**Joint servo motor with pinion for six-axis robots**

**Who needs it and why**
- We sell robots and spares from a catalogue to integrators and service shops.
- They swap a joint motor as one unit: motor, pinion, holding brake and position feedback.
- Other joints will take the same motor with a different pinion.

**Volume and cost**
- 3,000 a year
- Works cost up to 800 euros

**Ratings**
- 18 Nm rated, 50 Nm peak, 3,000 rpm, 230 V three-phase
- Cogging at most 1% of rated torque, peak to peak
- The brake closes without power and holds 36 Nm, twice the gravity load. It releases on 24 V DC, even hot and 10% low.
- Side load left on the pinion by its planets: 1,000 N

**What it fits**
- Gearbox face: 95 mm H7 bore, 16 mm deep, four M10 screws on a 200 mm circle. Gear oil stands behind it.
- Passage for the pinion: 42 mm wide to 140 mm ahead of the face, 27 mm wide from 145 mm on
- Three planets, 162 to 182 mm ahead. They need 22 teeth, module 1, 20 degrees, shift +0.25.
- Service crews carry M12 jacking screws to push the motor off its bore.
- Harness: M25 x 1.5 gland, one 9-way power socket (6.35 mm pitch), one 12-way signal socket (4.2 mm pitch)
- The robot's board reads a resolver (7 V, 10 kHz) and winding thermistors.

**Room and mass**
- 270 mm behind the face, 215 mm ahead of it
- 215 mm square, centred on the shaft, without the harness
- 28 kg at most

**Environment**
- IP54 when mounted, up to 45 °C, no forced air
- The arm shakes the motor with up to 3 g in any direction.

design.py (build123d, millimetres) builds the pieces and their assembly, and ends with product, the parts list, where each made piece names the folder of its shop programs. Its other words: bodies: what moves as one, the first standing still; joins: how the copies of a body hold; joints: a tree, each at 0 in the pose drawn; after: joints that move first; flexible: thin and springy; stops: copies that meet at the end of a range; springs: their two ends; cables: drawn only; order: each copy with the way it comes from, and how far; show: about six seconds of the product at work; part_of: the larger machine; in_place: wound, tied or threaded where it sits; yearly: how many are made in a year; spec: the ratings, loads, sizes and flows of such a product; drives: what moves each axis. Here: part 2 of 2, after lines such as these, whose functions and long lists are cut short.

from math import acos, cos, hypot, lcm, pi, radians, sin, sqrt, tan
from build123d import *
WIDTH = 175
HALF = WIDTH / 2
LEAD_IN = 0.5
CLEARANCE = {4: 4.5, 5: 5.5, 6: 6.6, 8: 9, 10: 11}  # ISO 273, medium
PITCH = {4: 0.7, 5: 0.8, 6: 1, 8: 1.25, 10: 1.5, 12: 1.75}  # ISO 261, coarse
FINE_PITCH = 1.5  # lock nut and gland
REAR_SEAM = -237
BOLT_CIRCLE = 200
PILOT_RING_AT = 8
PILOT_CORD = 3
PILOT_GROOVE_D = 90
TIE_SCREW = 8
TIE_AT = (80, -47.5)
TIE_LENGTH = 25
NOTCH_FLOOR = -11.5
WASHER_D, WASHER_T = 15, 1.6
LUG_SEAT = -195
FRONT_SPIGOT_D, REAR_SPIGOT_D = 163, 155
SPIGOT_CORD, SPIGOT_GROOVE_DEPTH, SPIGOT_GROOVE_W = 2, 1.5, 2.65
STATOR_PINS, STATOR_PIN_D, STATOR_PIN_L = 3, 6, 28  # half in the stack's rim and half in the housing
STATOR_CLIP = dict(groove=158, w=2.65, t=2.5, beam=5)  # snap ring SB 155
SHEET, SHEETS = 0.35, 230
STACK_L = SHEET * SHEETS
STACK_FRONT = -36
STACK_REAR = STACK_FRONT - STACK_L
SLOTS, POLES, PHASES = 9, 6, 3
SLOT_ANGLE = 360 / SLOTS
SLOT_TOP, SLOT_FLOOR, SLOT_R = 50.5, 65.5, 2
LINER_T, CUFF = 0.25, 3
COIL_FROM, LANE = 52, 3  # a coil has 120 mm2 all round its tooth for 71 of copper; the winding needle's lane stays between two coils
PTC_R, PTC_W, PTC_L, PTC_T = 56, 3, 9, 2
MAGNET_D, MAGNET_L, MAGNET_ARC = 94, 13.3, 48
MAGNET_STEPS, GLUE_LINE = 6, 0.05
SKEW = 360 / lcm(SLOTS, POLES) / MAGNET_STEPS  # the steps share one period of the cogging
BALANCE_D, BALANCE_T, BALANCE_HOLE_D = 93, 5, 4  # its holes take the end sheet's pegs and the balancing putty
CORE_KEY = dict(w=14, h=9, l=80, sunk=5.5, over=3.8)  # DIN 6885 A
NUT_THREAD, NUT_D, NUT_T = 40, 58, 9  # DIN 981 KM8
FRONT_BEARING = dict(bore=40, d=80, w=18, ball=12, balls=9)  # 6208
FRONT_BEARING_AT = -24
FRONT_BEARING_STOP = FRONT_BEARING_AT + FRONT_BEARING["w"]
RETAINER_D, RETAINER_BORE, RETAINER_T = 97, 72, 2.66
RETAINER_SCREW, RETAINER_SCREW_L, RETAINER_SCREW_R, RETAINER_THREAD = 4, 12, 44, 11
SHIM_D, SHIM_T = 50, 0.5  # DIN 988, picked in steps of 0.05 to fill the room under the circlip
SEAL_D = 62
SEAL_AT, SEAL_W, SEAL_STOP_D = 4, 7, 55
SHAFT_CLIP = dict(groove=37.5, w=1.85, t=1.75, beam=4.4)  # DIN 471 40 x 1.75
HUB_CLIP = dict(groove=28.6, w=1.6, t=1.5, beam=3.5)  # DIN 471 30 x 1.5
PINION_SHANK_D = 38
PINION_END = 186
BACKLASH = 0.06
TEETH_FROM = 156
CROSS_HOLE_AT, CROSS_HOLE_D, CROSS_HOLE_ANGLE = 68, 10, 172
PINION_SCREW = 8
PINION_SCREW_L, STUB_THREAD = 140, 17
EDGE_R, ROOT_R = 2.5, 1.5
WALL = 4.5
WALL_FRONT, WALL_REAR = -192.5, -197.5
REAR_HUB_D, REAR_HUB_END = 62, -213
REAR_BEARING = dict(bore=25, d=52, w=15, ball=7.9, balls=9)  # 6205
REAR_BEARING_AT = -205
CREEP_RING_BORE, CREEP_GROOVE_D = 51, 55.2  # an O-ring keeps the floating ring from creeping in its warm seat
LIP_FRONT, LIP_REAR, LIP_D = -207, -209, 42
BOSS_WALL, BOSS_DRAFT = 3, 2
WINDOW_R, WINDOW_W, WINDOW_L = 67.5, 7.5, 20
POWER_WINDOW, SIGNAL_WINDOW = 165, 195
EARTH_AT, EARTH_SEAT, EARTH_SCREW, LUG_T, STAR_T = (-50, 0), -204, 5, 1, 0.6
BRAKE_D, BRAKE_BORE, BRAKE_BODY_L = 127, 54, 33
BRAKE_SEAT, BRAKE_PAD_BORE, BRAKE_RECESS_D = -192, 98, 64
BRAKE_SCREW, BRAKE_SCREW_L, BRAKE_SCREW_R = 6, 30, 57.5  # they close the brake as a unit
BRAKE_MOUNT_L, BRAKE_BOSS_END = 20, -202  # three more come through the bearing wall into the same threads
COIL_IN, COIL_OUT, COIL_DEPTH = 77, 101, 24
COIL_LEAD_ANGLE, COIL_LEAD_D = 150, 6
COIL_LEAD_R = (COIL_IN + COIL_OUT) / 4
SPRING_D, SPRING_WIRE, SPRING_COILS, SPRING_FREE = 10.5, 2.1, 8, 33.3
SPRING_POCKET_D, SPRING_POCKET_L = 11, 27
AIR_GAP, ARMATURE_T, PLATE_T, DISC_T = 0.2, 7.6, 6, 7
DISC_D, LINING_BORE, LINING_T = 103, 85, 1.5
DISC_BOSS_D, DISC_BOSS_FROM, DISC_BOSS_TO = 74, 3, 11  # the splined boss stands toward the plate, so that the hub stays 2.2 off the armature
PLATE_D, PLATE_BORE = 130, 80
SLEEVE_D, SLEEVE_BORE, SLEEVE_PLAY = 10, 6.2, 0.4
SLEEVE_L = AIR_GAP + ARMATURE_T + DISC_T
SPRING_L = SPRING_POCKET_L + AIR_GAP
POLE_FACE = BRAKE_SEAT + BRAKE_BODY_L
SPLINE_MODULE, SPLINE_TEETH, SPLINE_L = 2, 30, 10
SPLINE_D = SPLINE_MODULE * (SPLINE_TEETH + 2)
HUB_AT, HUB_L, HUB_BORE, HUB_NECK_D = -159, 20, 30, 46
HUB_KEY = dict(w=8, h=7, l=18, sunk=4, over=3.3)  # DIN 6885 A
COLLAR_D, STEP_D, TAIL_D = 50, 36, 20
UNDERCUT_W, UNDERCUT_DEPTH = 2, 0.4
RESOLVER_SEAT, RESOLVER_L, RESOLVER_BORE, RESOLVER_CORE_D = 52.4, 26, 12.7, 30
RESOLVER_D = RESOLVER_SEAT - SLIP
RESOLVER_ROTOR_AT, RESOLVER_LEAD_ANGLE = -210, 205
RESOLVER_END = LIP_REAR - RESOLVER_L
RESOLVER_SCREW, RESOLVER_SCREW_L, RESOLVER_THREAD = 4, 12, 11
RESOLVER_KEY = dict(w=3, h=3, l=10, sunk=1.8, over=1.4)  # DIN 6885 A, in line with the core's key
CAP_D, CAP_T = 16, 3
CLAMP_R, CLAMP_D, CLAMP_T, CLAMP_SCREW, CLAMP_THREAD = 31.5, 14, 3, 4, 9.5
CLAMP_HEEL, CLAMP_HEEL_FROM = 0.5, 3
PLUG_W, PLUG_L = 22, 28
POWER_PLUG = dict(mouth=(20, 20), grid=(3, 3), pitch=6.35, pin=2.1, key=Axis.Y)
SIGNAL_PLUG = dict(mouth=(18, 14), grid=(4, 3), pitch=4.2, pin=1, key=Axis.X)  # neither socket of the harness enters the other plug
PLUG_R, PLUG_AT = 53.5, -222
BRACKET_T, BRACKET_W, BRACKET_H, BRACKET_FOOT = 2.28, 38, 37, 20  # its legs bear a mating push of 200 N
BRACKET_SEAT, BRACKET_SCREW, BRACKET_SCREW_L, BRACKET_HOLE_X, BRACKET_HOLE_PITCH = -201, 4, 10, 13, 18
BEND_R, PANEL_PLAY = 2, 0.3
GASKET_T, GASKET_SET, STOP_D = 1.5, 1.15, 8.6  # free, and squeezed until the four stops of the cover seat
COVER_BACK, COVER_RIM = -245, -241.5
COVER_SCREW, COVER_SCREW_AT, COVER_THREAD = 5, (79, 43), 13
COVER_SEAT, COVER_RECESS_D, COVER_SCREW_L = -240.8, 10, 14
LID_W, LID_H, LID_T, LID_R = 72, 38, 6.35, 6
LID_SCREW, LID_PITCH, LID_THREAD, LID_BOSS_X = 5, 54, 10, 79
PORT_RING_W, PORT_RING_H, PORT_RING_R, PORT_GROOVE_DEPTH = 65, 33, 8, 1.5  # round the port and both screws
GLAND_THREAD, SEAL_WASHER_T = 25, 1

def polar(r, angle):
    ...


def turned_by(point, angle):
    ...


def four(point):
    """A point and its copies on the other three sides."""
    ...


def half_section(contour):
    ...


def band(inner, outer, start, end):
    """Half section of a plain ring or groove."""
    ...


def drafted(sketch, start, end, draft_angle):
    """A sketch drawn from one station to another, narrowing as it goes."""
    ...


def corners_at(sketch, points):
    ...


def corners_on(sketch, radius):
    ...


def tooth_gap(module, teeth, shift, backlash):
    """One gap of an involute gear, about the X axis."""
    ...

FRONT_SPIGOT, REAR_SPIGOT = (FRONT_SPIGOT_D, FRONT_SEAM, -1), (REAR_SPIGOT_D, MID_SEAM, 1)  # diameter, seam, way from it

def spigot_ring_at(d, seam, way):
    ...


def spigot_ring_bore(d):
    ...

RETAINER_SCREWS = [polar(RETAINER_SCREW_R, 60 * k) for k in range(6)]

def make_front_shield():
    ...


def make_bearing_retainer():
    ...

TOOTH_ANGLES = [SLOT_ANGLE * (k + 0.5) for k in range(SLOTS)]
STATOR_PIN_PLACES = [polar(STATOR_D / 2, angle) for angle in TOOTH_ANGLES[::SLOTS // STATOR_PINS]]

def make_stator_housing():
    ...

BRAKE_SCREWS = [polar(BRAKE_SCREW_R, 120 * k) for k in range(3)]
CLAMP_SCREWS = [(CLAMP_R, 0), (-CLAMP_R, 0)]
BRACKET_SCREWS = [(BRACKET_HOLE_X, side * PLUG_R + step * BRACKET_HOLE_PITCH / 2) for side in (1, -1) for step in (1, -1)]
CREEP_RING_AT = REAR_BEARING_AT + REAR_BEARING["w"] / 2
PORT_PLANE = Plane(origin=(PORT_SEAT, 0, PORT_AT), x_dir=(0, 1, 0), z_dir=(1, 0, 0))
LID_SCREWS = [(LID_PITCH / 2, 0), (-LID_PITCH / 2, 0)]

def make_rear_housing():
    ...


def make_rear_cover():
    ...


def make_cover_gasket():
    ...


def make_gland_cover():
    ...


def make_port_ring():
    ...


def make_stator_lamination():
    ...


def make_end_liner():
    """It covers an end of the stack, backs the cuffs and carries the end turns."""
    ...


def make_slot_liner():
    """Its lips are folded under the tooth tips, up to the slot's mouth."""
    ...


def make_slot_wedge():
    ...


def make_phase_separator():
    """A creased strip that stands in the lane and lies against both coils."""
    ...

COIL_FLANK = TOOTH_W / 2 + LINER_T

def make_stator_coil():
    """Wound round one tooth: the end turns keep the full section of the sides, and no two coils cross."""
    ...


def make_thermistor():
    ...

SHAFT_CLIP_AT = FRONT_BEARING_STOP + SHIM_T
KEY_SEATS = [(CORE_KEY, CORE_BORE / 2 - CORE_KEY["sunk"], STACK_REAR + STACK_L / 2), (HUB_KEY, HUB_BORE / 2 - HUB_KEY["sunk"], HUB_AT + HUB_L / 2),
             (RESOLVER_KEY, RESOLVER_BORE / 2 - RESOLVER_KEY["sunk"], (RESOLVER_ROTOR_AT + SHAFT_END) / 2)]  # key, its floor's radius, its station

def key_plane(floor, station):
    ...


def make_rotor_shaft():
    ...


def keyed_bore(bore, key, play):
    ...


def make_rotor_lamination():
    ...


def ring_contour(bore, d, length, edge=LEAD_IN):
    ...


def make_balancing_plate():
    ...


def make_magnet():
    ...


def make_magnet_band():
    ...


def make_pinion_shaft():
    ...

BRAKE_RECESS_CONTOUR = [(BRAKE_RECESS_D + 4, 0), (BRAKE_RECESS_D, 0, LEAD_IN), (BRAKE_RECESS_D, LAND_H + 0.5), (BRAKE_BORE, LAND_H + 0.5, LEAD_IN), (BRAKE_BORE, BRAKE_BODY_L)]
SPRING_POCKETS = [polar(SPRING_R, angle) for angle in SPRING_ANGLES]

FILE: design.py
def make_brake_body():
    with BuildPart() as body:
        revolve(half_section([*BRAKE_RECESS_CONTOUR, (BRAKE_D, BRAKE_BODY_L, LEAD_IN), (BRAKE_D, 0, LEAD_IN)]), Axis.Z)
        revolve(band(COIL_IN, COIL_OUT, BRAKE_BODY_L - COIL_DEPTH, BRAKE_BODY_L), Axis.Z, mode=Mode.SUBTRACT)
        with Locations([(x, y, BRAKE_BODY_L) for x, y in SPRING_POCKETS]):
            Hole(SPRING_POCKET_D / 2, SPRING_POCKET_L)
        with Locations(BRAKE_SCREWS):
            Hole(BRAKE_SCREW / 2)
        with Locations(polar(COIL_LEAD_R, COIL_LEAD_ANGLE)):
            Hole(COIL_LEAD_D / 2)
    return body.part


def make_brake_coil():
    with BuildPart() as coil:
        revolve(half_section(ring_contour(COIL_IN + 0.3, COIL_OUT - 0.3, COIL_DEPTH - 1)), Axis.Z)
    return coil.part


def make_armature():
    notch = SLEEVE_D + SLEEVE_PLAY
    with BuildPart() as armature:
        with BuildSketch() as outline:
            Circle(BRAKE_D / 2)
            with PolarLocations(BRAKE_SCREW_R + notch / 2, len(BRAKE_SCREWS)):
                SlotCenterToCenter(notch, notch, mode=Mode.SUBTRACT)
            fillet(corners_on(outline, BRAKE_D / 2), 1)
            Circle(BRAKE_BORE / 2, mode=Mode.SUBTRACT)
        extrude(amount=ARMATURE_T)
    return armature.part


def make_brake_plate():
    with BuildPart() as plate:
        with BuildSketch():
            Circle(PLATE_D / 2)
            Circle(PLATE_BORE / 2, mode=Mode.SUBTRACT)
            with Locations(BRAKE_SCREWS):
                Circle(CLEARANCE[BRAKE_SCREW] / 2, mode=Mode.SUBTRACT)
        extrude(amount=PLATE_T)
    return plate.part


def make_brake_sleeve():
    with BuildPart() as sleeve:
        revolve(half_section([(SLEEVE_BORE, 0), (SLEEVE_D, 0), (SLEEVE_D, SLEEVE_L, 0.3), (SLEEVE_BORE, SLEEVE_L)]), Axis.Z)
    return sleeve.part


def make_brake_spring():
    with BuildPart() as spring:
        revolve(band(SPRING_D - 2 * SPRING_WIRE, SPRING_D, 0, SPRING_L), Axis.Z)
    return spring.part


def spline_outline(d, backlash):
    with BuildSketch() as outline:
        Circle(d / 2)
        with PolarLocations(0, SPLINE_TEETH):
            add(tooth_gap(SPLINE_MODULE, SPLINE_TEETH, 0, backlash), mode=Mode.SUBTRACT)
    return outline.sketch


HUB_CONTOUR = [(HUB_BORE, 0, LEAD_IN), (HUB_NECK_D, 0, LEAD_IN), (HUB_NECK_D, HUB_L - SPLINE_L), (SPLINE_D, HUB_L - SPLINE_L, 1.5), (SPLINE_D, HUB_L, LEAD_IN), (HUB_BORE, HUB_L, LEAD_IN)]


def make_brake_hub():
    with BuildPart() as hub:
        revolve(half_section(HUB_CONTOUR), Axis.Z)
        with BuildSketch():
            with PolarLocations(0, SPLINE_TEETH):
                add(tooth_gap(SPLINE_MODULE, SPLINE_TEETH, 0, 2 * BACKLASH))
            Rectangle(HUB_BORE / 2 + HUB_KEY["over"], HUB_KEY["w"], align=(Align.MIN, Align.CENTER))
        extrude(amount=HUB_L, mode=Mode.SUBTRACT)
    return hub.part


def make_friction_disc():
    with BuildPart() as disc:
        revolve(band(LINING_BORE, DISC_D, 0, DISC_T), Axis.Z)
        revolve(band(DISC_BOSS_D, LINING_BORE, DISC_BOSS_FROM, DISC_T - LINING_T), Axis.Z)
        with BuildSketch(Plane.XY.offset(DISC_BOSS_FROM)):
            Circle(DISC_BOSS_D / 2)
            add(spline_outline(SPLINE_D + 0.4, 0), mode=Mode.SUBTRACT)
            Circle(SPLINE_MODULE * (SPLINE_TEETH - 1.6) / 2, mode=Mode.SUBTRACT)
        extrude(amount=DISC_BOSS_TO - DISC_BOSS_FROM)
    return disc.part


# Resolver and plugs

def make_resolver_stator():
    flange = LIP_REAR - REAR_HUB_END + CLAMP_HEEL
    with BuildPart() as stator:
        revolve(half_section([(LIP_D + 2, 0), (RESOLVER_D, 0, 0.3), (RESOLVER_D, -RESOLVER_L, 0.3), (RESOLVER_D - 4, -RESOLVER_L), (RESOLVER_D - 4, 2 - RESOLVER_L),
                              (RESOLVER_CORE_D + 0.6, 2 - RESOLVER_L), (RESOLVER_CORE_D + 0.6, -1), (LIP_D + 2, -1)]), Axis.Z)
        revolve(band(2 * CLAMP_R - CLAMP_D - 1, RESOLVER_D, -flange - CLAMP_T - 0.5, -flange), Axis.Z, mode=Mode.SUBTRACT)
    return stator.part


def make_resolver_rotor():
    length = RESOLVER_ROTOR_AT - RESOLVER_END
    with BuildPart() as rotor:
        revolve(band(RESOLVER_BORE, TAIL_D, -length, 0), Axis.Z)
        revolve(band(TAIL_D, RESOLVER_CORE_D, 2.5 - length, -1), Axis.Z)
        extrude(keyed_bore(RESOLVER_BORE, RESOLVER_KEY, 0), amount=-length, mode=Mode.SUBTRACT)
    return rotor.part


def make_resolver_clamp():
    """Its heel stands on the boss and its nose on the resolver's flange, so that the screw between them draws it down."""
    with BuildPart() as clamp:
        revolve(band(CLEARANCE[CLAMP_SCREW], CLAMP_D, -CLAMP_HEEL - CLAMP_T, 0), Axis.Z)
        with Locations((CLAMP_HEEL_FROM, 0)):
            Box(CLAMP_D, CLAMP_D, 2 * CLAMP_HEEL, align=(Align.MAX, Align.CENTER, Align.CENTER), mode=Mode.SUBTRACT)
    return clamp.part


def make_plug_bracket():
    """The foot lies on z = 0; the panel stands on x = 0."""
    with BuildPart() as bracket:
        with BuildSketch(Plane.XZ) as section:
            Polygon((0, 0), (BRACKET_FOOT, 0), (BRACKET_FOOT, BRACKET_T), (BRACKET_T, BRACKET_T), (BRACKET_T, BRACKET_H), (0, BRACKET_H), align=None)
            fillet(corners_at(section, [(0, 0)]), BEND_R + BRACKET_T)
            fillet(corners_at(section, [(BRACKET_T, BRACKET_T)]), BEND_R)
        extrude(amount=BRACKET_W / 2, both=True)
        fillet(bracket.edges().filter_by(Axis.Z).group_by(Axis.X)[-1] + bracket.edges().filter_by(Axis.X).group_by(Axis.Z)[-1], EDGE_R)
        with BuildSketch(Plane.YZ):
            with Locations((0, BRACKET_SEAT - PLUG_AT)):
                Rectangle(PLUG_W + PANEL_PLAY, PLUG_W + PANEL_PLAY)
        extrude(amount=BRACKET_T, mode=Mode.SUBTRACT)
        with Locations((BRACKET_HOLE_X, 0)), GridLocations(0, BRACKET_HOLE_PITCH, 1, 2):
            Hole(CLEARANCE[BRACKET_SCREW] / 2)
    return bracket.part


def plug(mouth, grid, pitch, pin, key):
    """A keyed panel housing, open toward +Z; its ears bear on the panel at z = 0 and its barbs catch behind it."""
    with BuildPart() as housing:
        Box(PLUG_W, PLUG_W, PLUG_L)
        with Locations((0, 0, -1)):
            Box(PLUG_W + 6, PLUG_W / 2, 2)
        with BuildSketch(Plane.XZ):
            Polygon((-PLUG_W / 2 - 0.7, BRACKET_T), (PLUG_W / 2 + 0.7, BRACKET_T), (PLUG_W / 2, BRACKET_T + 4), (-PLUG_W / 2, BRACKET_T + 4), align=None)
        extrude(amount=3, both=True)
        with BuildSketch(Plane.XY.offset(PLUG_L / 2)) as opening:
            Rectangle(*mouth)
            chamfer(opening.vertices().group_by(key)[-1], 2)
            with GridLocations(pitch, pitch, *grid):
                Circle(pin / 2, mode=Mode.SUBTRACT)
        extrude(amount=1 - PLUG_L / 2, mode=Mode.SUBTRACT)
    return housing.part


def make_power_plug():
    return plug(**POWER_PLUG)


def make_signal_plug():
    return plug(**SIGNAL_PLUG)


def make_earth_lug():
    with BuildPart() as lug:
        with BuildSketch():
            Circle(5)
            Rectangle(5, 10, align=(Align.CENTER, Align.MIN))
            Circle(2.65, mode=Mode.SUBTRACT)
        extrude(amount=LUG_T)
        with Locations((0, 12, 2.5)):
            Box(5, 8, 5)
        fillet(lug.edges().filter_by(Axis.Y).group_by(Axis.Z)[-1], 2)
    return lug.part


# Standard parts

def cap_screw(d, length, low=False):
    """ISO 4762, or DIN 7984 with its low head."""
    head, height, key = {4: (7, 2.8, 2.5), 5: (8.5, 3.5, 3), 6: (10, 4, 4)}[d] if low else {4: (7, 4, 3), 5: (8.5, 5, 4), 6: (10, 6, 5), 8: (13, 8, 6)}[d]
    with BuildPart() as screw:
        revolve(half_section([(0, -length), (d, -length, 0.6), (d, 0), (head, 0), (head, height, d / 10), (0, height)]), Axis.Z)
        with BuildSketch(Plane.XY.offset(height)):
            RegularPolygon(key / 2, 6, major_radius=False)
        extrude(amount=-0.55 * height, mode=Mode.SUBTRACT)
    return screw.part


def washer(bore, d, thickness):
    with BuildPart() as ring:
        revolve(band(bore, d, 0, thickness), Axis.Z)
    return ring.part


def o_ring(bore, cord):
    with BuildPart() as ring:
        Torus((bore + cord) / 2, cord / 2)
    return ring.part


def ball_circle(bearing):
    """Its diameter, and those of the inner and outer rings' shoulders."""
    middle = (bearing["bore"] + bearing["d"]) / 2
    return middle, middle - 0.62 * bearing["ball"], middle + 0.62 * bearing["ball"]


def inner_ring(bearing):
    """With its balls."""
    middle, shoulder, _ = ball_circle(bearing)
    with BuildPart() as ring:
        revolve(half_section(ring_contour(bearing["bore"], shoulder, bearing["w"], 0.6)), Axis.Z)
        with Locations((0, 0, bearing["w"] / 2)), PolarLocations(middle / 2, bearing["balls"], start_angle=10):
            Sphere(bearing["ball"] / 2)
    return ring.part


def outer_ring(bearing):
    """With both seals."""
    (middle, inner, shoulder), w = ball_circle(bearing), bearing["w"]
    with BuildPart() as ring:
        revolve(half_section([(inner + 0.2, 0.5), (shoulder, 0.5), (shoulder, 0), (bearing["d"], 0, 0.6), (bearing["d"], w, 0.6), (shoulder, w), (shoulder, w - 0.5),
                              (inner + 0.2, w - 0.5), (inner + 0.2, w - 1.7), (shoulder, w - 1.7), (shoulder, 1.7), (inner + 0.2, 1.7)]), Axis.Z)
        with Locations((0, 0, w / 2)):
            Torus(middle / 2, bearing["ball"] / 2 + 0.02, mode=Mode.SUBTRACT)
    return ring.part


def circlip(clip):
    """A tapered ring with two eyes, for a shaft."""
    seat, beam = clip["groove"] / 2, clip["beam"]
    eyes = [(seat + 0.65 * beam, side * beam) for side in (1, -1)]
    with BuildPart() as ring:
        with BuildSketch():
            with Locations((-beam / 4, 0)):
                Circle(seat + 0.75 * beam)
            with Locations(eyes):
                Circle(0.6 * beam)
                Circle(1.1, mode=Mode.SUBTRACT)
            Circle(seat, mode=Mode.SUBTRACT)
            Rectangle(2 * seat, beam, align=(Align.MIN, Align.CENTER), mode=Mode.SUBTRACT)
        extrude(amount=clip["t"])
    return ring.part


def make_stator_pin():
    with BuildPart() as pin:
        revolve(half_section([(0.6 * STATOR_PIN_D, 0), (STATOR_PIN_D, 0, LEAD_IN), (STATOR_PIN_D, STATOR_PIN_L, LEAD_IN), (0.6 * STATOR_PIN_D, STATOR_PIN_L)]), Axis.Z)
    return pin.part


def make_stator_ring():
    with BuildPart() as ring:
        revolve(band(STATOR_CLIP["groove"] - 2 * STATOR_CLIP["beam"], STATOR_CLIP["groove"], 0, STATOR_CLIP["t"]), Axis.Z, 345)
    return ring.part


def parallel_key(key):
    with BuildPart() as bar:
        with BuildSketch():
            SlotOverall(key["l"], key["w"])
        extrude(amount=key["h"])
    return bar.part


def make_lock_nut():
    with BuildPart() as nut:
        revolve(half_section([(NUT_THREAD, 0), (NUT_D, 0, 1), (NUT_D, NUT_T, 2.5), (NUT_THREAD, NUT_T)]), Axis.Z)
        with PolarLocations(NUT_D / 2, 4):
            Box(5, 6, 2 * NUT_T, mode=Mode.SUBTRACT)
    return nut.part


def make_shaft_seal():
    """Open toward the gear oil, with a sprung main lip and a dust lip."""
    d = PINION_SHANK_D
    with BuildPart() as seal:
        revolve(half_section([(SEAL_D, 0), (SEAL_D, SEAL_W, 0.5), (SEAL_D - 5, SEAL_W), (SEAL_D - 5, 2), (d + 7, 2), (d + 6, 4), (d + 7, SEAL_W - 0.5), (d + 2, SEAL_W - 0.5),
                              (d - 0.4, SEAL_W - 2), (d + 2.5, 2), (d, 0.4), (d, 0)]), Axis.Z)
    return seal.part


def make_wave_spring():
    """Four waves, drawn 0.2 into the bearing that it presses on."""
    strip, rise = 0.5, REAR_BEARING_AT - LIP_FRONT + 0.2
    rims = [Edge.make_spline([Vector(*polar(d / 2, angle), (rise - strip) * sin(radians(2 * angle)) ** 2) for angle in [7.5 * k for k in range(48)]], periodic=True) for d in (LIP_D + 2, REAR_BEARING["d"] - 1)]
    with BuildPart() as spring:
        add(Solid.extrude(Face.make_surface_from_curves(*rims), (0, 0, strip)))
    return spring.part


def make_blanking_plug():
    with BuildPart() as stopper:
        revolve(half_section([(0, -7), (GLAND_THREAD, -7, 0.8), (GLAND_THREAD, 0), (28, 0), (28, 3, 1), (0, 3)]), Axis.Z)
        with Locations((0, 0, 3)):
            Box(28, 2, 3, mode=Mode.SUBTRACT)
    return stopper.part


def make_lead_grommet():
    """It lines a window of the bearing wall, with a flange behind and a barb in front."""
    with BuildSketch() as window:
        SlotOverall(WINDOW_L, WINDOW_W)
    with BuildPart() as grommet:
        add(drafted(window, WALL_REAR, WALL_FRONT, 2 * BOSS_DRAFT))
        for station, more, height in ((WALL_REAR, 2.4, -1.2), (WALL_FRONT, 0.2, 1)):
            with BuildSketch(Plane.XY.offset(station)):
                SlotOverall(WINDOW_L + more, WINDOW_W + more)
            extrude(amount=height)
        with BuildSketch(Plane.XY.offset(WALL_REAR)):
            SlotOverall(WINDOW_L - 2.7, WINDOW_W - 2.7)
        extrude(amount=2 * WALL, both=True, mode=Mode.SUBTRACT)
    return grommet.part


# Assembly: the motor lies on a flat, its axis along x

FRAME = Location(Plane(origin=(0, 0, HALF), x_dir=(0, 1, 0), z_dir=(1, 0, 0)))
REARWARD = Rot(0, 180, 0)
FORE, AFT = [1, 0, 0], [-1, 0, 0]


def at(station, point=(0, 0), angle=0):
    return FRAME * Pos(*point, station) * Rot(Z=angle)


def spot(x, y, station):
    return [station, x, HALF + y]


def outward(angle):
    return [0, *polar(1, angle)]


def copies(name, count):
    return [f"{name}-{k + 1}" for k in range(count)]


MAGNET_PLACES = [(STACK_REAR + STACK_L * (step + 0.5) / MAGNET_STEPS, 360 * (pole + 0.5) / POLES + SKEW * (step - (MAGNET_STEPS - 1) / 2)) for step in range(MAGNET_STEPS) for pole in range(POLES)]
PTC_COILS = range(5, 5 + PHASES)  # one in each phase
PTC_AT = STACK_REAR - CUFF + COIL_FLANK - (PTC_R * sin(radians(SLOT_ANGLE / 2)) - LANE / 2) / cos(radians(SLOT_ANGLE / 2))  # on the slope of the rear end turn
PTC_PLACES = [Rot(Z=TOOTH_ANGLES[k]) * Pos(PTC_R, 0, PTC_AT) * Rot(Y=180 + SLOT_ANGLE / 2) for k in PTC_COILS]
LID_PLACE = FRAME * Location(PORT_PLANE)
PLUG_PLACES = [at(PLUG_AT, (0, side * PLUG_R)) * Location(Plane.YZ) for side in (1, -1)]

if __name__ == "__main__":
    stator_lamination, rotor_lamination = make_stator_lamination(), make_rotor_lamination()
    liner, wedge, coil, magnet = make_slot_liner(), make_slot_wedge(), make_stator_coil(), make_magnet()
    end_liner, separator, thermistor, stator_pin = make_end_liner(), make_phase_separator(), make_thermistor(), make_stator_pin()
    balancing_plate, sleeve, spring = make_balancing_plate(), make_brake_sleeve(), make_brake_spring()
    clamp, bracket = make_resolver_clamp(), make_plug_bracket()
    tie_screw, tie_washer = cap_screw(TIE_SCREW, TIE_LENGTH), washer(TIE_SCREW + 0.4, WASHER_D, WASHER_T)
    brake_screw, brake_mount_screw = cap_screw(BRAKE_SCREW, BRAKE_SCREW_L, low=True), cap_screw(BRAKE_SCREW, BRAKE_MOUNT_L)
    cover_screw, retainer_screw = cap_screw(COVER_SCREW, COVER_SCREW_L, low=True), cap_screw(RETAINER_SCREW, RETAINER_SCREW_L, low=True)
    clamp_screw, bracket_screw = cap_screw(CLAMP_SCREW, 10), cap_screw(BRACKET_SCREW, BRACKET_SCREW_L)
    grommet, seal_washer = make_lead_grommet(), washer(LID_SCREW, 10, SEAL_WASHER_T)
    assembly = Compound(children=[
        at(0) * make_stator_housing(),  # Stator housing-1
        at(0) * make_front_shield(),  # Front shield-1
        at(0) * make_rear_housing(),  # Rear housing-1
        at(0) * make_rear_cover(),  # Rear cover-1
        at(REAR_SEAM - GASKET_T) * make_cover_gasket(),  # Cover gasket-1
        LID_PLACE * Pos(Z=-PORT_GROOVE_DEPTH / 2) * make_port_ring(),  # Port O-ring-1
        LID_PLACE * make_gland_cover(),  # Gland cover-1
        LID_PLACE * Pos(Z=LID_T) * make_blanking_plug(),  # Blanking plug-1
        *[LID_PLACE * Pos(*point, LID_T) * seal_washer for point in LID_SCREWS],  # Sealing washer
        *[LID_PLACE * Pos(*point, LID_T + SEAL_WASHER_T) * cover_screw for point in LID_SCREWS],  # Gland cover screw
        *[at(COVER_SEAT, point) * REARWARD * cover_screw for point in four(COVER_SCREW_AT)],  # Cover screw
        *[at(NOTCH_FLOOR, point) * tie_washer for point in four(TIE_AT)],  # Front washer
        *[at(NOTCH_FLOOR + WASHER_T, point) * tie_screw for point in four(TIE_AT)],  # Front screw
        *[at(LUG_SEAT, point) * REARWARD * tie_screw for point in four(TIE_AT)],  # Rear screw
        at(PILOT_RING_AT) * o_ring(PILOT_GROOVE_D, PILOT_CORD),  # Pilot O-ring-1
        at(spigot_ring_at(*FRONT_SPIGOT)) * o_ring(spigot_ring_bore(FRONT_SPIGOT_D), SPIGOT_CORD),  # Shield O-ring-1
        at(spigot_ring_at(*REAR_SPIGOT)) * o_ring(spigot_ring_bore(REAR_SPIGOT_D), SPIGOT_CORD),  # Housing O-ring-1
        at(SEAL_AT) * make_shaft_seal(),  # Shaft seal-1
        at(FRONT_BEARING_AT) * outer_ring(FRONT_BEARING),  # Front bearing outer-1
        at(FRONT_BEARING_AT) * inner_ring(FRONT_BEARING),  # Front bearing inner-1
        at(FRONT_BEARING_AT - RETAINER_T) * make_bearing_retainer(),  # Bearing retainer-1
        *[at(FRONT_BEARING_AT - RETAINER_T, point) * REARWARD * retainer_screw for point in RETAINER_SCREWS],  # Retainer screw
        at(FRONT_BEARING_STOP) * washer(FRONT_BEARING["bore"] + 0.2, SHIM_D, SHIM_T),  # Bearing shim-1
        at(SHAFT_CLIP_AT) * circlip(SHAFT_CLIP),  # Shaft circlip-1
        at(CREEP_RING_AT) * o_ring(CREEP_RING_BORE, SPIGOT_CORD),  # Bearing O-ring-1
        at(REAR_BEARING_AT) * outer_ring(REAR_BEARING),  # Rear bearing outer-1
        at(REAR_BEARING_AT) * inner_ring(REAR_BEARING),  # Rear bearing inner-1
        at(LIP_FRONT) * make_wave_spring(),  # Wave spring-1
        *[at(STACK_REAR + k * SHEET) * stator_lamination for k in range(SHEETS)],  # Stator lamination
        *[at(STACK_FRONT - STATOR_PIN_L, point) * stator_pin for point in STATOR_PIN_PLACES],  # Stator pin
        at(STACK_FRONT) * make_stator_ring(),  # Stator ring-1
        *[at(STACK_REAR, angle=k * SLOT_ANGLE) * liner for k in range(SLOTS)],  # Slot liner
        *[at(STACK_REAR, angle=k * SLOT_ANGLE) * Location(key_plane(SLOT_TOP + LINER_T, STACK_L / 2)) * wedge for k in range(SLOTS)],  # Slot wedge
        *[at(STACK_REAR, angle=k * SLOT_ANGLE) * separator for k in range(SLOTS)],  # Phase separator
        *[at(STACK_REAR, angle=angle) * coil for angle in TOOTH_ANGLES],  # Stator coil
        *[at(station) * end_liner for station in (STACK_FRONT, STACK_REAR - CUFF)],  # End liner
        *[FRAME * place * thermistor for place in PTC_PLACES],  # Thermistor
        at(0) * make_rotor_shaft(),  # Rotor shaft-1
        at(0) * Location(key_plane(*KEY_SEATS[0][1:])) * parallel_key(CORE_KEY),  # Core key-1
        *[at(station) * balancing_plate for station in (STACK_FRONT, STACK_REAR - BALANCE_T)],  # Balancing plate
        *[at(STACK_FRONT - (k + 1) * SHEET) * rotor_lamination for k in range(SHEETS)],  # Rotor lamination
        at(STACK_REAR - BALANCE_T - NUT_T) * make_lock_nut(),  # Lock nut-1

        *[at(station, angle=angle - MAGNET_ARC / 2) * magnet for station, angle in MAGNET_PLACES],  # Magnet
        at(STACK_REAR) * make_magnet_band(),  # Magnet band-1
        at(0, angle=CROSS_HOLE_ANGLE) * make_pinion_shaft(),  # Pinion shaft-1
        at(PINION_END) * cap_screw(PINION_SCREW, PINION_SCREW_L),  # Pinion screw-1
        at(0) * Location(key_plane(*KEY_SEATS[1][1:])) * parallel_key(HUB_KEY),  # Hub key-1
        at(HUB_AT) * make_brake_hub(),  # Brake hub-1
        at(HUB_AT - HUB_CLIP["t"]) * circlip(HUB_CLIP),  # Hub circlip-1
        at(BRAKE_SEAT) * make_brake_body(),  # Brake body-1
        at(POLE_FACE - COIL_DEPTH) * make_brake_coil(),  # Brake coil-1
        *[at(POLE_FACE - SPRING_POCKET_L, point) * spring for point in SPRING_POCKETS],  # Brake spring
        *[at(POLE_FACE, point) * sleeve for point in BRAKE_SCREWS],  # Brake sleeve
        at(POLE_FACE + AIR_GAP) * make_armature(),  # Armature-1
        at(POLE_FACE + AIR_GAP + ARMATURE_T) * make_friction_disc(),  # Friction disc-1
        at(POLE_FACE + SLEEVE_L) * make_brake_plate(),  # Brake plate-1
        *[at(POLE_FACE + SLEEVE_L + PLATE_T, point) * brake_screw for point in BRAKE_SCREWS],  # Brake screw
        *[at(BRAKE_BOSS_END, point) * REARWARD * brake_mount_screw for point in BRAKE_SCREWS],  # Brake mounting screw
        at(0) * Location(key_plane(*KEY_SEATS[2][1:])) * parallel_key(RESOLVER_KEY),  # Resolver key-1
        at(LIP_REAR) * make_resolver_stator(),  # Resolver stator-1
        at(RESOLVER_ROTOR_AT) * make_resolver_rotor(),  # Resolver rotor-1
        at(RESOLVER_END - CAP_T) * washer(RESOLVER_SCREW + 0.3, CAP_D, CAP_T),  # Resolver washer-1
        at(RESOLVER_END - CAP_T) * REARWARD * cap_screw(RESOLVER_SCREW, RESOLVER_SCREW_L, low=True),  # Resolver screw-1
        *[at(REAR_HUB_END, point, 180 * k) * clamp for k, point in enumerate(CLAMP_SCREWS)],  # Resolver clamp
        *[at(REAR_HUB_END - CLAMP_HEEL - CLAMP_T, point) * REARWARD * clamp_screw for point in CLAMP_SCREWS],  # Clamp screw
        *[at(BRACKET_SEAT, (0, side * PLUG_R)) * Rot(X=180) * bracket for side in (1, -1)],  # Plug bracket
        *[at(BRACKET_SEAT - BRACKET_T, point) * REARWARD * bracket_screw for point in BRACKET_SCREWS],  # Bracket screw
        PLUG_PLACES[0] * make_power_plug(),  # Power plug-1
        PLUG_PLACES[1] * make_signal_plug(),  # Signal plug-1
        at(EARTH_SEAT, EARTH_AT) * REARWARD * make_earth_lug(),  # Earth lug-1
        at(EARTH_SEAT - LUG_T - STAR_T, EARTH_AT) * washer(EARTH_SCREW + 0.3, 10, STAR_T),  # Earth washer-1
        at(EARTH_SEAT - LUG_T - STAR_T, EARTH_AT) * REARWARD * cap_screw(EARTH_SCREW, 10),  # Earth screw-1
        *[at(0, polar(WINDOW_R, angle), angle + 90) * grommet for angle in (POWER_WINDOW, SIGNAL_WINDOW)],  # Lead grommet
    ])

# Wiring. Each point of a lead is (x, y, station) with its heading.

BACK = (0, 0, -1)
LINK_R, LINK_PITCH = 70.5, 2.5  # the links lie side by side round the rear end turns
TERMINAL_Y, TERMINAL_H = 5, 10  # where a coil begins and ends, off its middle and over its cuff
LEAD_R = WINDOW_R  # between brake and housing


def lead(d, colour, *points):
    return {"d": d, "finish": f"{colour} plastic", "through": [["housing", spot(*place), [way[2], way[0], way[1]]] for place, way in points]}


def on_coil(k, side, height, way):
    """Where a lead leaves (way 1) or meets (way -1) the outer face of a coil's rear end turn."""
    half, angle = radians(SLOT_ANGLE / 2), TOOTH_ANGLES[k % SLOTS]
    r = (SLOT_FLOOR - LINER_T - (COIL_FLANK + height) * sin(half)) / cos(half)
    return (*turned_by((r, side * TERMINAL_Y), angle), STACK_REAR - CUFF - height), (*turned_by((way, way * side), angle), 0)


def on_thermistor(k, side, way):
    """Where a lead leaves or meets an end of a thermistor."""
    return tuple((PTC_PLACES[k] * Pos(0, side * PTC_L / 2, PTC_T / 2)).position), (*polar(way * side, TOOTH_ANGLES[PTC_COILS[k]] + 90), 0)


def round_at(r, angle, station, slant=None):
    """Running round the axis, or rearward with that much slant round it."""
    return (*polar(r, angle), station), (*polar(1, angle + 90), 0) if slant is None else (*polar(slant, angle + 90), -1)


def along_at(r, angle, station):
    return (*polar(r, angle), station), BACK


def cavity(side, row, column):
    """The back of a plug's cavity."""
    pitch = (POWER_PLUG if side > 0 else SIGNAL_PLUG)["pitch"]
    return (-PLUG_L / 2, side * PLUG_R + column * pitch, PLUG_AT + row * pitch), (1, 0, 0)


def link(k, steps, height, side):
    """From one coil's end to the start (side -1) or end (side 1) of another, round the rear end turns."""
    start, end = TOOTH_ANGLES[k] + 15, TOOTH_ANGLES[k] + SLOT_ANGLE * steps + 5 * side - 10
    (place, _), (_, way) = on_coil(k + steps, side, height, -1), on_coil(k + steps, -1, height, -1)
    return lead(2, "brown", on_coil(k, 1, height, 1), *[round_at(LINK_R, angle, STACK_REAR - CUFF - height) for angle in range(round(start), round(end) + 1, 10)], (place, way))


def phase_lead(k, colour, place):
    """From a phase's first coil, past the brake's rim and through the window to the power plug."""
    start, window = TOOTH_ANGLES[2 + k] - 10, POWER_WINDOW + 3.5 * (k - 1)
    terminal, (x, y, _) = on_coil(2 + k, -1, TERMINAL_H, 1)
    return lead(3, colour, (terminal, (x, y, -0.5)), along_at(LINK_R, start, STACK_REAR - 26), round_at(LINK_R, (start + window) / 2, POLE_FACE - 5, (window - start) / 20),
                along_at(LEAD_R, window, WALL_FRONT + 6), along_at(LEAD_R, window, WALL_REAR - 2), cavity(1, *place))


def thermistor_lead(k, side):
    """From an end of the chain through the second window to the signal plug."""
    start, window = TOOTH_ANGLES[PTC_COILS[k]] + 18 * side, SIGNAL_WINDOW + 2 * side
    return lead(1.2, "yellow", on_thermistor(k, side, 1), along_at(LINK_R, start, STACK_REAR - 22),
                *[round_at(LINK_R, start + (window - start) * share, STACK_REAR - 22 - 44 * share, (window - start) / 36) for share in (0.25, 0.5, 0.75)],
                along_at(LEAD_R, window, WALL_FRONT + 4), along_at(LEAD_R, window, WALL_REAR - 2), cavity(-1, 1, side / 2))


PHASE_LEADS = [phase_lead(k, colour, place) for k, (colour, place) in enumerate((("red", (0.5, 1)), ("white", (-1, 0.5)), ("black", (-0.5, -1))))]
COIL_LINKS = [link(k, PHASES, LINK_PITCH * (1 + k % PHASES), -1) for k in range(2, 8)]
STAR_LINKS = [link(k, 1, TERMINAL_H, 1) for k in (8, 0)]
BRAKE_LEADS = [lead(1.6, colour, along_at(COIL_LEAD_R, COIL_LEAD_ANGLE + step, POLE_FACE - COIL_DEPTH), along_at(COIL_LEAD_R, COIL_LEAD_ANGLE + step, WALL_REAR - 4), *detour, cavity(1, row, 0))
               for colour, step, row, detour in (("blue", -1.2, 1, [((-35, 35, PLUG_AT + 8), (1, 2, -1))]), ("grey", 1.2, 0, []))]
EARTH_LEAD = lead(3, "green", ((EARTH_AT[0], EARTH_AT[1] + 16, EARTH_SEAT - 2.5), (0, 1, 0)), cavity(1, 1, -1))
PTC_LEADS = [thermistor_lead(0, -1), *[lead(1.2, "yellow", on_thermistor(k, 1, 1), on_thermistor(k + 1, -1, -1)) for k in range(PHASES - 1)], thermistor_lead(PHASES - 1, 1)]
RESOLVER_LEAD = lead(3.5, "yellow", ((*polar(RESOLVER_D / 2, RESOLVER_LEAD_ANGLE), PLUG_AT - 4), (*polar(1, RESOLVER_LEAD_ANGLE), 0)), ((-47, -36, PLUG_AT - 3), (0, -1, 0)), cavity(-1, -0.5, 0))

STATOR_SHEETS, ROTOR_SHEETS = copies("Stator lamination", SHEETS), copies("Rotor lamination", SHEETS)
LINERS, WEDGES, STATOR_COILS, MAGNETS = copies("Slot liner", SLOTS), copies("Slot wedge", SLOTS), copies("Stator coil", SLOTS), copies("Magnet", POLES * MAGNET_STEPS)
SEPARATORS, THERMISTORS = copies("Phase separator", SLOTS), copies("Thermistor", PHASES)
OVER_RELIEF = round(UNDERCUT_W / SHEET)
ORANGE = "#d4722a paint"
BLACK_STEEL, ARAMID = "blackened steel", "#e8dcb5 plastic"
FRONT_BEARING_NAME = "deep-groove ball bearing 6208-2RS C3, 40 x 80 x 18, FKM seals, high-temperature grease"
REAR_BEARING_NAME = "deep-groove ball bearing 6205-2RS C3, 25 x 52 x 15, FKM seals, high-temperature grease"
RESOLVER_NAME = "brushless resolver, size 21, 52.4 x 26, bore 12.7 with keyway, 7 V 10 kHz"


def put(names, way, travel):
    return {"put": names if isinstance(names, list) else [names], "from": way, "travel": travel}


def low_screw(d, length):
    return {"bought": f"low-head cap screw DIN 7984 M{d} x {length}", "material": "bolt steel 23MnB4", "finish": "zinc steel",
            "threads": [{"male": True, "d": d, "pitch": PITCH[d], "from": [0, 0, 0], "to": [0, 0, -length]}]}


def made(folder, material, finish):
    return {"folder": folder, "material": material, "finish": finish}


product = {
    "name": "Robot joint servo motor with pinion",
    "yearly": 3000,
    "part_of": "six-axis industrial robot",
    "pieces": {
        "Stator housing": made("stator_housing", "aluminium 6063-T6", ORANGE),
        "Front shield": made("front_shield", "aluminium A356", "aluminium"),  # face and pilot are bare; the rim is painted orange
        "Rear housing": made("rear_housing", "aluminium A380", ORANGE),
        "Rear cover": made("rear_cover", "aluminium A380", ORANGE),
        "Gland cover": made("gland_cover", "aluminium 5052-H32", ORANGE),
        "Cover gasket": made("cover_gasket", "rubber NBR", "black rubber"),  # 50 Shore A
        "Stator lamination": made("stator_lamination", "electrical steel M270-35A", "steel"),
        "Slot wedge": made("slot_wedge", "card", ARAMID),  # aramid board of class H
        "End liner": made("end_liner", "card", ARAMID),  # aramid board of class H
        "Bearing retainer": made("bearing_retainer", "mild steel S235", "zinc steel"),
        "Rotor shaft": made("rotor_shaft", "alloy steel 42CrMo4", "steel"),  # from quenched and tempered bar, 30 HRC
        "Rotor lamination": made("rotor_lamination", "electrical steel M270-35A", "steel"),
        "Balancing plate": made("balancing_plate", "aluminium 6061-T6", "aluminium"),
        "Pinion shaft": made("pinion_shaft", "case-hardening steel 16MnCr5", "steel"),
        "Brake body": made("brake_body", "mild steel S235", "zinc steel"),
        "Armature": made("armature", "steel C45", BLACK_STEEL),
        "Brake plate": made("brake_plate", "steel C45", BLACK_STEEL),
        "Brake sleeve": made("brake_sleeve", "free-cutting steel 11SMnPb30", "steel"),
        "Brake spring": made("brake_spring", "spring steel", "steel"),
        "Brake hub": made("brake_hub", "steel C45", BLACK_STEEL),
        "Plug bracket": made("plug_bracket", "galvanised steel DX51D", "zinc steel"),
        "Stator coil": {"bought": "enamelled copper wire, class H, 24 turns of 3 x 1.12", "material": "copper", "finish": "copper", "grams": 161},
        "Slot liner": {"bought": "creased aramid slot liner 0.25", "material": "card", "finish": ARAMID, "grams": 1.5, "flexible": True},  # aramid paper
        "Phase separator": {"bought": "creased aramid phase separator 0.25", "material": "card", "finish": ARAMID, "grams": 0.7, "flexible": True},  # aramid paper
        "Thermistor": {"bought": "PTC thermistor 155 C, one of a triplet to DIN 44082", "finish": "black plastic", "grams": 0.2},
        "Stator pin": {"bought": "coiled spring pin ISO 8748 6 x 28", "material": "spring steel", "finish": BLACK_STEEL},
        "Magnet": {"bought": f"arc magnet NdFeB N38UH, R47 x R42 x {MAGNET_L}", "finish": "nickel", "grams": 18.6},
        "Magnet band": {"bought": "resin glass banding tape", "finish": "#c9c08a plastic", "grams": 22},
        "Front bearing outer": {"bought": FRONT_BEARING_NAME, "finish": "steel", "material": "bearing steel 100Cr6", "grams": 195},
        "Front bearing inner": {"bought": FRONT_BEARING_NAME, "finish": "steel", "material": "bearing steel 100Cr6", "grams": 175},
        "Rear bearing outer": {"bought": REAR_BEARING_NAME, "finish": "steel", "material": "bearing steel 100Cr6", "grams": 70},
        "Rear bearing inner": {"bought": REAR_BEARING_NAME, "finish": "steel", "material": "bearing steel 100Cr6", "grams": 60},
        "Bearing shim": {"bought": "shim ring DIN 988 40 x 50 x 0.5", "material": "spring steel", "finish": "steel"},
        "Stator ring": {"bought": "snap ring for bores SB 155 x 2.5", "material": "spring steel", "finish": BLACK_STEEL, "flexible": True},
        "Shaft circlip": {"bought": "circlip DIN 471 40 x 1.75", "material": "spring steel", "finish": BLACK_STEEL, "flexible": True},
        "Hub circlip": {"bought": "circlip DIN 471 30 x 1.5", "material": "spring steel", "finish": BLACK_STEEL, "flexible": True},
        "Wave spring": {"bought": "wave spring washer 44 x 51 x 0.5, free height 3.5", "material": "spring steel", "finish": "steel", "flexible": True},
        "Core key": {"bought": "parallel key DIN 6885 A 14 x 9 x 80", "material": "steel C45", "finish": "steel"},
        "Hub key": {"bought": "parallel key DIN 6885 A 8 x 7 x 18", "material": "steel C45", "finish": "steel"},
        "Resolver key": {"bought": "parallel key DIN 6885 A 3 x 3 x 10", "material": "steel C45", "finish": "steel"},
        "Lock nut": {"bought": "lock nut DIN 981 KM8", "material": "steel C45", "finish": "steel",
                     "threads": [{"male": False, "d": NUT_THREAD, "pitch": FINE_PITCH, "from": [0, 0, 0], "to": [0, 0, NUT_T]}]},
        "Shaft seal": {"bought": "double-lip shaft seal DIN 3760 AS 38 x 62 x 7", "material": "rubber FKM", "finish": "#3a2a26 rubber", "grams": 25},
        "Pilot O-ring": {"bought": f"ORING {PILOT_GROOVE_D}x{PILOT_CORD}", "material": "rubber FKM"},
        "Shield O-ring": {"bought": f"ORING {spigot_ring_bore(FRONT_SPIGOT_D)}x{SPIGOT_CORD}", "material": "rubber FKM"},
        "Housing O-ring": {"bought": f"ORING {spigot_ring_bore(REAR_SPIGOT_D)}x{SPIGOT_CORD}", "material": "rubber FKM"},
        "Bearing O-ring": {"bought": f"ORING {CREEP_RING_BORE}x{SPIGOT_CORD}", "material": "rubber FKM"},
        "Port O-ring": {"bought": "O-ring 56 x 2, laid in its oblong groove", "material": "rubber NBR", "finish": "black rubber"},
        "Sealing washer": {"bought": "bonded seal M5, steel ring 10 x 1 with NBR lip", "material": "steel DC01", "finish": "zinc steel"},
        "Lead grommet": {"bought": "oblong grommet 20 x 7.5 for a 5 mm wall", "material": "silicone", "finish": "black rubber"},
        "Brake coil": {"bought": "potted brake coil 24 V 35 W", "material": "copper", "finish": "copper", "grams": 440},
        "Friction disc": {"bought": "splined friction disc 103 x 7, ground to 0.03, asbestos-free lining, friction 0.35", "finish": "#5b5148 plastic", "grams": 85},
        "Resolver stator": {"bought": RESOLVER_NAME, "finish": "aluminium", "grams": 170},
        "Resolver rotor": {"bought": RESOLVER_NAME, "finish": "#3f5f4a plastic", "grams": 75},
        "Resolver clamp": {"bought": "heeled synchro clamp 14 x 3 for M4, hardened", "material": "stainless steel 420", "finish": "stainless steel"},
        "Resolver washer": {"bought": "shaft end washer 4.3 x 16 x 3", "material": "steel C45", "finish": "zinc steel"},
        "Power plug": {"bought": "keyed 9-way panel plug, pitch 6.35, 600 V 25 A a contact", "material": "PA6 V0", "finish": "black plastic", "grams": 18},
        "Signal plug": {"bought": "keyed 12-way panel plug, pitch 4.2, gold signal contacts", "material": "PA6 V0", "finish": "white plastic", "grams": 14},
        "Earth lug": {"bought": "ring terminal M5, 2.5 mm2", "material": "copper", "finish": "tin", "grams": 2},
        "Earth washer": {"bought": "serrated lock washer DIN 6798 A 5.3", "material": "spring steel", "finish": "zinc steel"},
        "Blanking plug": {"bought": "blanking plug M25 x 1.5 with O-ring, IP68", "material": "brass C360", "finish": "nickel", "grams": 22,
                          "threads": [{"male": True, "d": GLAND_THREAD, "pitch": FINE_PITCH, "from": [0, 0, 0], "to": [0, 0, -7]}]},
        "Front screw": {"bought": f"ISO4762 M{TIE_SCREW}x{TIE_LENGTH}", "finish": BLACK_STEEL},
        "Front washer": {"bought": "washer ISO 7092 M8", "material": "steel C45", "finish": BLACK_STEEL},
        "Rear screw": {"bought": f"ISO4762 M{TIE_SCREW}x{TIE_LENGTH}", "finish": ORANGE},
        "Pinion screw": {"bought": f"ISO4762 M{PINION_SCREW}x{PINION_SCREW_L}", "finish": "zinc steel"},
        "Brake screw": low_screw(BRAKE_SCREW, BRAKE_SCREW_L),
        "Brake mounting screw": {"bought": f"ISO4762 M{BRAKE_SCREW}x{BRAKE_MOUNT_L}"},
        "Retainer screw": low_screw(RETAINER_SCREW, RETAINER_SCREW_L),
        "Cover screw": low_screw(COVER_SCREW, COVER_SCREW_L),
        "Gland cover screw": low_screw(LID_SCREW, COVER_SCREW_L),
        "Resolver screw": low_screw(RESOLVER_SCREW, RESOLVER_SCREW_L),
        "Earth screw": {"bought": "ISO4762 M5x10", "finish": "zinc steel"},
        "Clamp screw": {"bought": "ISO4762 M4x10"},
        "Bracket screw": {"bought": f"ISO4762 M{BRACKET_SCREW}x{BRACKET_SCREW_L}"},
    },
    "bodies": {
        "housing": ["Stator housing-1"],
        "rotor": ["Rotor shaft-1", "Core key-1", *copies("Balancing plate", 2), *ROTOR_SHEETS, "Lock nut-1", *MAGNETS, "Magnet band-1", "Pinion shaft-1", "Pinion screw-1", "Hub key-1", "Brake hub-1",
                  "Hub circlip-1", "Friction disc-1", "Front bearing inner-1", "Rear bearing inner-1", "Bearing shim-1", "Shaft circlip-1", "Resolver key-1", "Resolver rotor-1", "Resolver washer-1", "Resolver screw-1"],  # the friction disc also floats along its spline
        "armature": ["Armature-1"],
    },
    # The lock nut and the housing, retainer, pinion, brake, resolver and bracket screws go in with threadlocker, which no join lists
    "joins": [
        *[[sheet, "Stator housing-1", "press"] for sheet in STATOR_SHEETS[OVER_RELIEF:]],  # shrunk into the heated housing
        *[[sheet, "Rotor shaft-1", "press"] for sheet in ROTOR_SHEETS],
        *[[sheet, following, "crimp"] for sheets in (STATOR_SHEETS, ROTOR_SHEETS) for sheet, following in zip(sheets, sheets[1:])],  # pegs clinched into pits in the die
        *[[name, LINERS[(k + step) % SLOTS], "glue"] for k, name in enumerate(STATOR_COILS) for step in (0, 1)],  # impregnating varnish
        *[[liner_name, wedge_name, "glue"] for liner_name, wedge_name in zip(LINERS, WEDGES)],
        *[[name, coil_name, "glue"] for name, coil_name in zip(SEPARATORS, STATOR_COILS)],
        *[[name, STATOR_SHEETS[0], "glue"] for name in LINERS],
        ["End liner-1", STATOR_SHEETS[-1], "glue"],
        ["End liner-2", STATOR_SHEETS[0], "glue"],
        *[[name, STATOR_COILS[k], "glue"] for name, k in zip(THERMISTORS, PTC_COILS)],  # laced in and varnished with the coils
        *[[name, ROTOR_SHEETS[round((STACK_FRONT - station) / SHEET)], "glue"] for name, (station, _) in zip(MAGNETS, MAGNET_PLACES)],
        *[["Magnet band-1", name, "glue"] for name in MAGNETS],
        ["Pinion shaft-1", "Rotor shaft-1", "press"],
        ["Front bearing inner-1", "Rotor shaft-1", "press"],
        ["Rear bearing inner-1", "Rotor shaft-1", "press"],
        ["Shaft seal-1", "Front shield-1", "press"],
        ["Brake coil-1", "Brake body-1", "glue"],  # potting resin
        *[[name, "Rear housing-1", "snap"] for name in copies("Lead grommet", 2)],
        ["Power plug-1", "Plug bracket-1", "snap"],
        ["Signal plug-1", "Plug bracket-2", "snap"],
    ],
    "joints": [
        {"name": "brake", "type": "slide", "on": "housing", "moves": "armature", "at": spot(0, 0, POLE_FACE), "axis": AFT, "range": [0, AIR_GAP]},
        {"name": "rotor", "type": "hinge", "on": "housing", "moves": "rotor", "at": spot(0, 0, 0), "axis": FORE, "after": {"brake": AIR_GAP}},
    ],
    "stops": [
        {"joint": "brake", "at": 0, "between": ["Armature-1", "Friction disc-1"]},
        {"joint": "brake", "at": AIR_GAP, "between": ["Armature-1", "Brake body-1"]},
    ],
    "springs": [{"copy": f"Brake spring-{k + 1}", "from": ["housing", spot(*point, POLE_FACE - SPRING_POCKET_L)], "to": ["armature", spot(*point, POLE_FACE + AIR_GAP)]} for k, point in enumerate(SPRING_POCKETS)],
    "drives": [
        {"joint": "rotor", "by": ["Stator coil-1", "Magnet-1"], "rated": 18, "peak": 50, "speed": 18000, "brake": True},
    ],
    # Supply rails, all from the robot's cabinet through its harness, whose gland takes the place of the blanking plug:
    #   drive output, three phases, 230 V, 19.4 A rated and 56 A for short peaks: power plug, two 25 A contacts a phase, 2.5 mm2 leads of class H to the star-connected coils
    #   brake output, 24 V DC, 1.5 A: power plug pins 2 (plus) and 5 (minus), to the brake coil
    #   protective earth: power plug pin 3, to its own screw in the rear housing
    #   resolver excitation, 7 V 10 kHz, 50 mA, from the measurement board: signal plug, three screened pairs in one sleeve
    #   thermistor input, 2.5 V at most, 1 mA: signal plug, two leads to three PTCs in series, one on a rear end turn of each phase
    # The robot's stop button cuts the drive and the 24 V, and the springs close the brake. Fuses and overload protection are the cabinet's.
    "cables": [*PHASE_LEADS, *COIL_LINKS, *STAR_LINKS, *BRAKE_LEADS, EARTH_LEAD, *PTC_LEADS, RESOLVER_LEAD],
    "order": [
        # Both packs leave their dies interlocked and gauged to height, and are handled as one from there on
        {"group": "stator pack", "steps": [{"put": STATOR_SHEETS[:1]}, *[put(sheet, FORE, 5) for sheet in STATOR_SHEETS[1:]]]},
        {"group": "rotor pack", "steps": [{"put": ROTOR_SHEETS[:1]}, *[put(sheet, AFT, 5) for sheet in ROTOR_SHEETS[1:]]]},
        {"group": "stator", "steps": [
            {"put": ["@stator pack"]},
            put("End liner-1", FORE, 10),
            put("End liner-2", AFT, 10),
            put(LINERS, FORE, 100),
            *[{"put": [name], "in_place": "wound"} for name in STATOR_COILS],
            put(SEPARATORS, FORE, 120),
            put(WEDGES, FORE, 110),
            put(THERMISTORS, AFT, 20),
        ]},
        {"group": "rotor", "steps": [
            {"put": ["Rotor shaft-1"]},
            put("Balancing plate-1", AFT, 210),
            put("Core key-1", outward(0), 20),
            put("@rotor pack", AFT, 210),  # warmed to 220 C; the nut is tightened and the magnets are glued once it is cold
            put("Balancing plate-2", AFT, 130),
            put("Lock nut-1", AFT, 130),
            *[put(name, outward(angle), 20) for name, (_, angle) in zip(MAGNETS, MAGNET_PLACES)],
            {"put": ["Magnet band-1"], "in_place": "wound"},
            put("Hub key-1", outward(0), 20),
            put("Brake hub-1", AFT, 100),
            put("Hub circlip-1", AFT, 80),
            put(["Rear bearing inner-1", "Rear bearing outer-1"], AFT, 50),
        ]},
        {"group": "shield", "steps": [
            {"put": ["Front shield-1"]},
            put(["Front bearing inner-1", "Front bearing outer-1"], AFT, 40),
            put("Bearing retainer-1", AFT, 20),
            put(copies("Retainer screw", len(RETAINER_SCREWS)), AFT, 20),
        ]},
        {"group": "front", "steps": [
            {"put": ["@rotor"]},  # upright, with the shaft's shoulder behind the rear bearing on a hollow anvil
            put("@shield", FORE, 100),  # a tube presses on the bearing's inner ring, through the empty seal bore
            put("Bearing shim-1", FORE, 80),
            put("Shaft circlip-1", FORE, 80),
            put("Shaft seal-1", FORE, 70),
            put("Pinion shaft-1", FORE, 60),  # the 20 kN go down the shaft into the anvil; the shield and the rear bearing hang free
            put("Pinion screw-1", FORE, 150),
            put("Shield O-ring-1", AFT, 230),
        ]},
        {"group": "brake", "steps": [  # gauged and tried on the bench as a unit
            {"put": ["Brake body-1"]},
            put("Brake coil-1", FORE, 30),
            put(copies("Brake spring", len(SPRING_POCKETS)), FORE, 30),
            put("Armature-1", FORE, 20),
            put(copies("Brake sleeve", 3), FORE, 20),
            put("Friction disc-1", FORE, 20),
            put("Brake plate-1", FORE, 20),
            put(copies("Brake screw", 3), FORE, 40),
        ]},
        {"group": "rear", "steps": [
            {"put": ["Rear housing-1"]},
            put(copies("Lead grommet", 2), AFT, 50),
            put("Wave spring-1", FORE, 40),
            put("Bearing O-ring-1", FORE, 30),
            put("@brake", FORE, 30),
            put(copies("Brake mounting screw", 3), AFT, 60),
            put("Housing O-ring-1", FORE, 60),
        ]},
        {"put": ["Stator housing-1"]},
        put("@stator", FORE, 130),  # on guide rods in the three pin grooves
        put(copies("Stator pin", STATOR_PINS), FORE, 50),
        put("Stator ring-1", FORE, 30),
        put("@front", FORE, 230),
        put(copies("Front washer", 4), FORE, 20),
        put(copies("Front screw", 4), FORE, 40),
        put("@rear", AFT, 110),  # the leads, with their contacts crimped on, are threaded first and drawn taut as it closes; 24 V on the brake lets its disc find the spline
        put(copies("Rear screw", 4), AFT, 70),
        {"put": ["Resolver key-1"], "path": [[0, 5, 0], [-30, 0, 0]]},
        put("Resolver rotor-1", AFT, 40),
        put("Resolver stator-1", AFT, 40),
        put("Resolver washer-1", AFT, 10),
        put("Resolver screw-1", AFT, 20),
        {"put": ["Resolver clamp-1"], "path": [[0, 4, 0], [-30, 0, 0]]},
        {"put": ["Resolver clamp-2"], "path": [[0, -4, 0], [-30, 0, 0]]},
        put(copies("Clamp screw", 2), AFT, 40),  # tightened once the resolver is turned to its zero, with direct current holding the rotor on a phase
        put(copies("Plug bracket", 2), AFT, 45),
        put(copies("Bracket screw", 4), AFT, 50),
        put("Earth lug-1", AFT, 40),
        put("Earth washer-1", AFT, 40),
        put("Earth screw-1", AFT, 50),
        *[{"put": [name], "path": [[0, -17, 0], [-35, 0, 0]]} for name in ("Power plug-1", "Signal plug-1")],
        put("Port O-ring-1", outward(0), 10),
        put("Gland cover-1", outward(0), 10),
        put(copies("Sealing washer", 2), outward(0), 10),
        put(copies("Gland cover screw", 2), outward(0), 25),
        put("Blanking plug-1", outward(0), 20),
        put("Cover gasket-1", AFT, 10),
        put("Rear cover-1", AFT, 10),
        put(copies("Cover screw", 4), AFT, 25),
        put("Pilot O-ring-1", FORE, 200),
    ],
    "show": [
        {"move": {"brake": AIR_GAP}, "seconds": 0.4},
        {"move": {"rotor": 720}, "seconds": 2.4},
        {"move": {"rotor": -360}, "seconds": 2.4},
        {"move": {"rotor": 0}, "seconds": 1},
        {"move": {"brake": 0}, "seconds": 0.4},
    ],
    "spec": {
        "size": [PINION_END + PINION_SCREW - COVER_BACK, None, WIDTH],
        "grams": 25000,
        "volts": 230,
        "ip": 54,
        "mates": [["Front shield-1", f"PCD {BOLT_CIRCLE}"]],
        "loads": [{"joint": "rotor", "newton_metres": 50}, {"on": "Pinion shaft-1", "newtons": 1000, "way": [0, 0, -1], "at": spot(0, 0, (TEETH_FROM + PINION_END) / 2)}],
    },
}
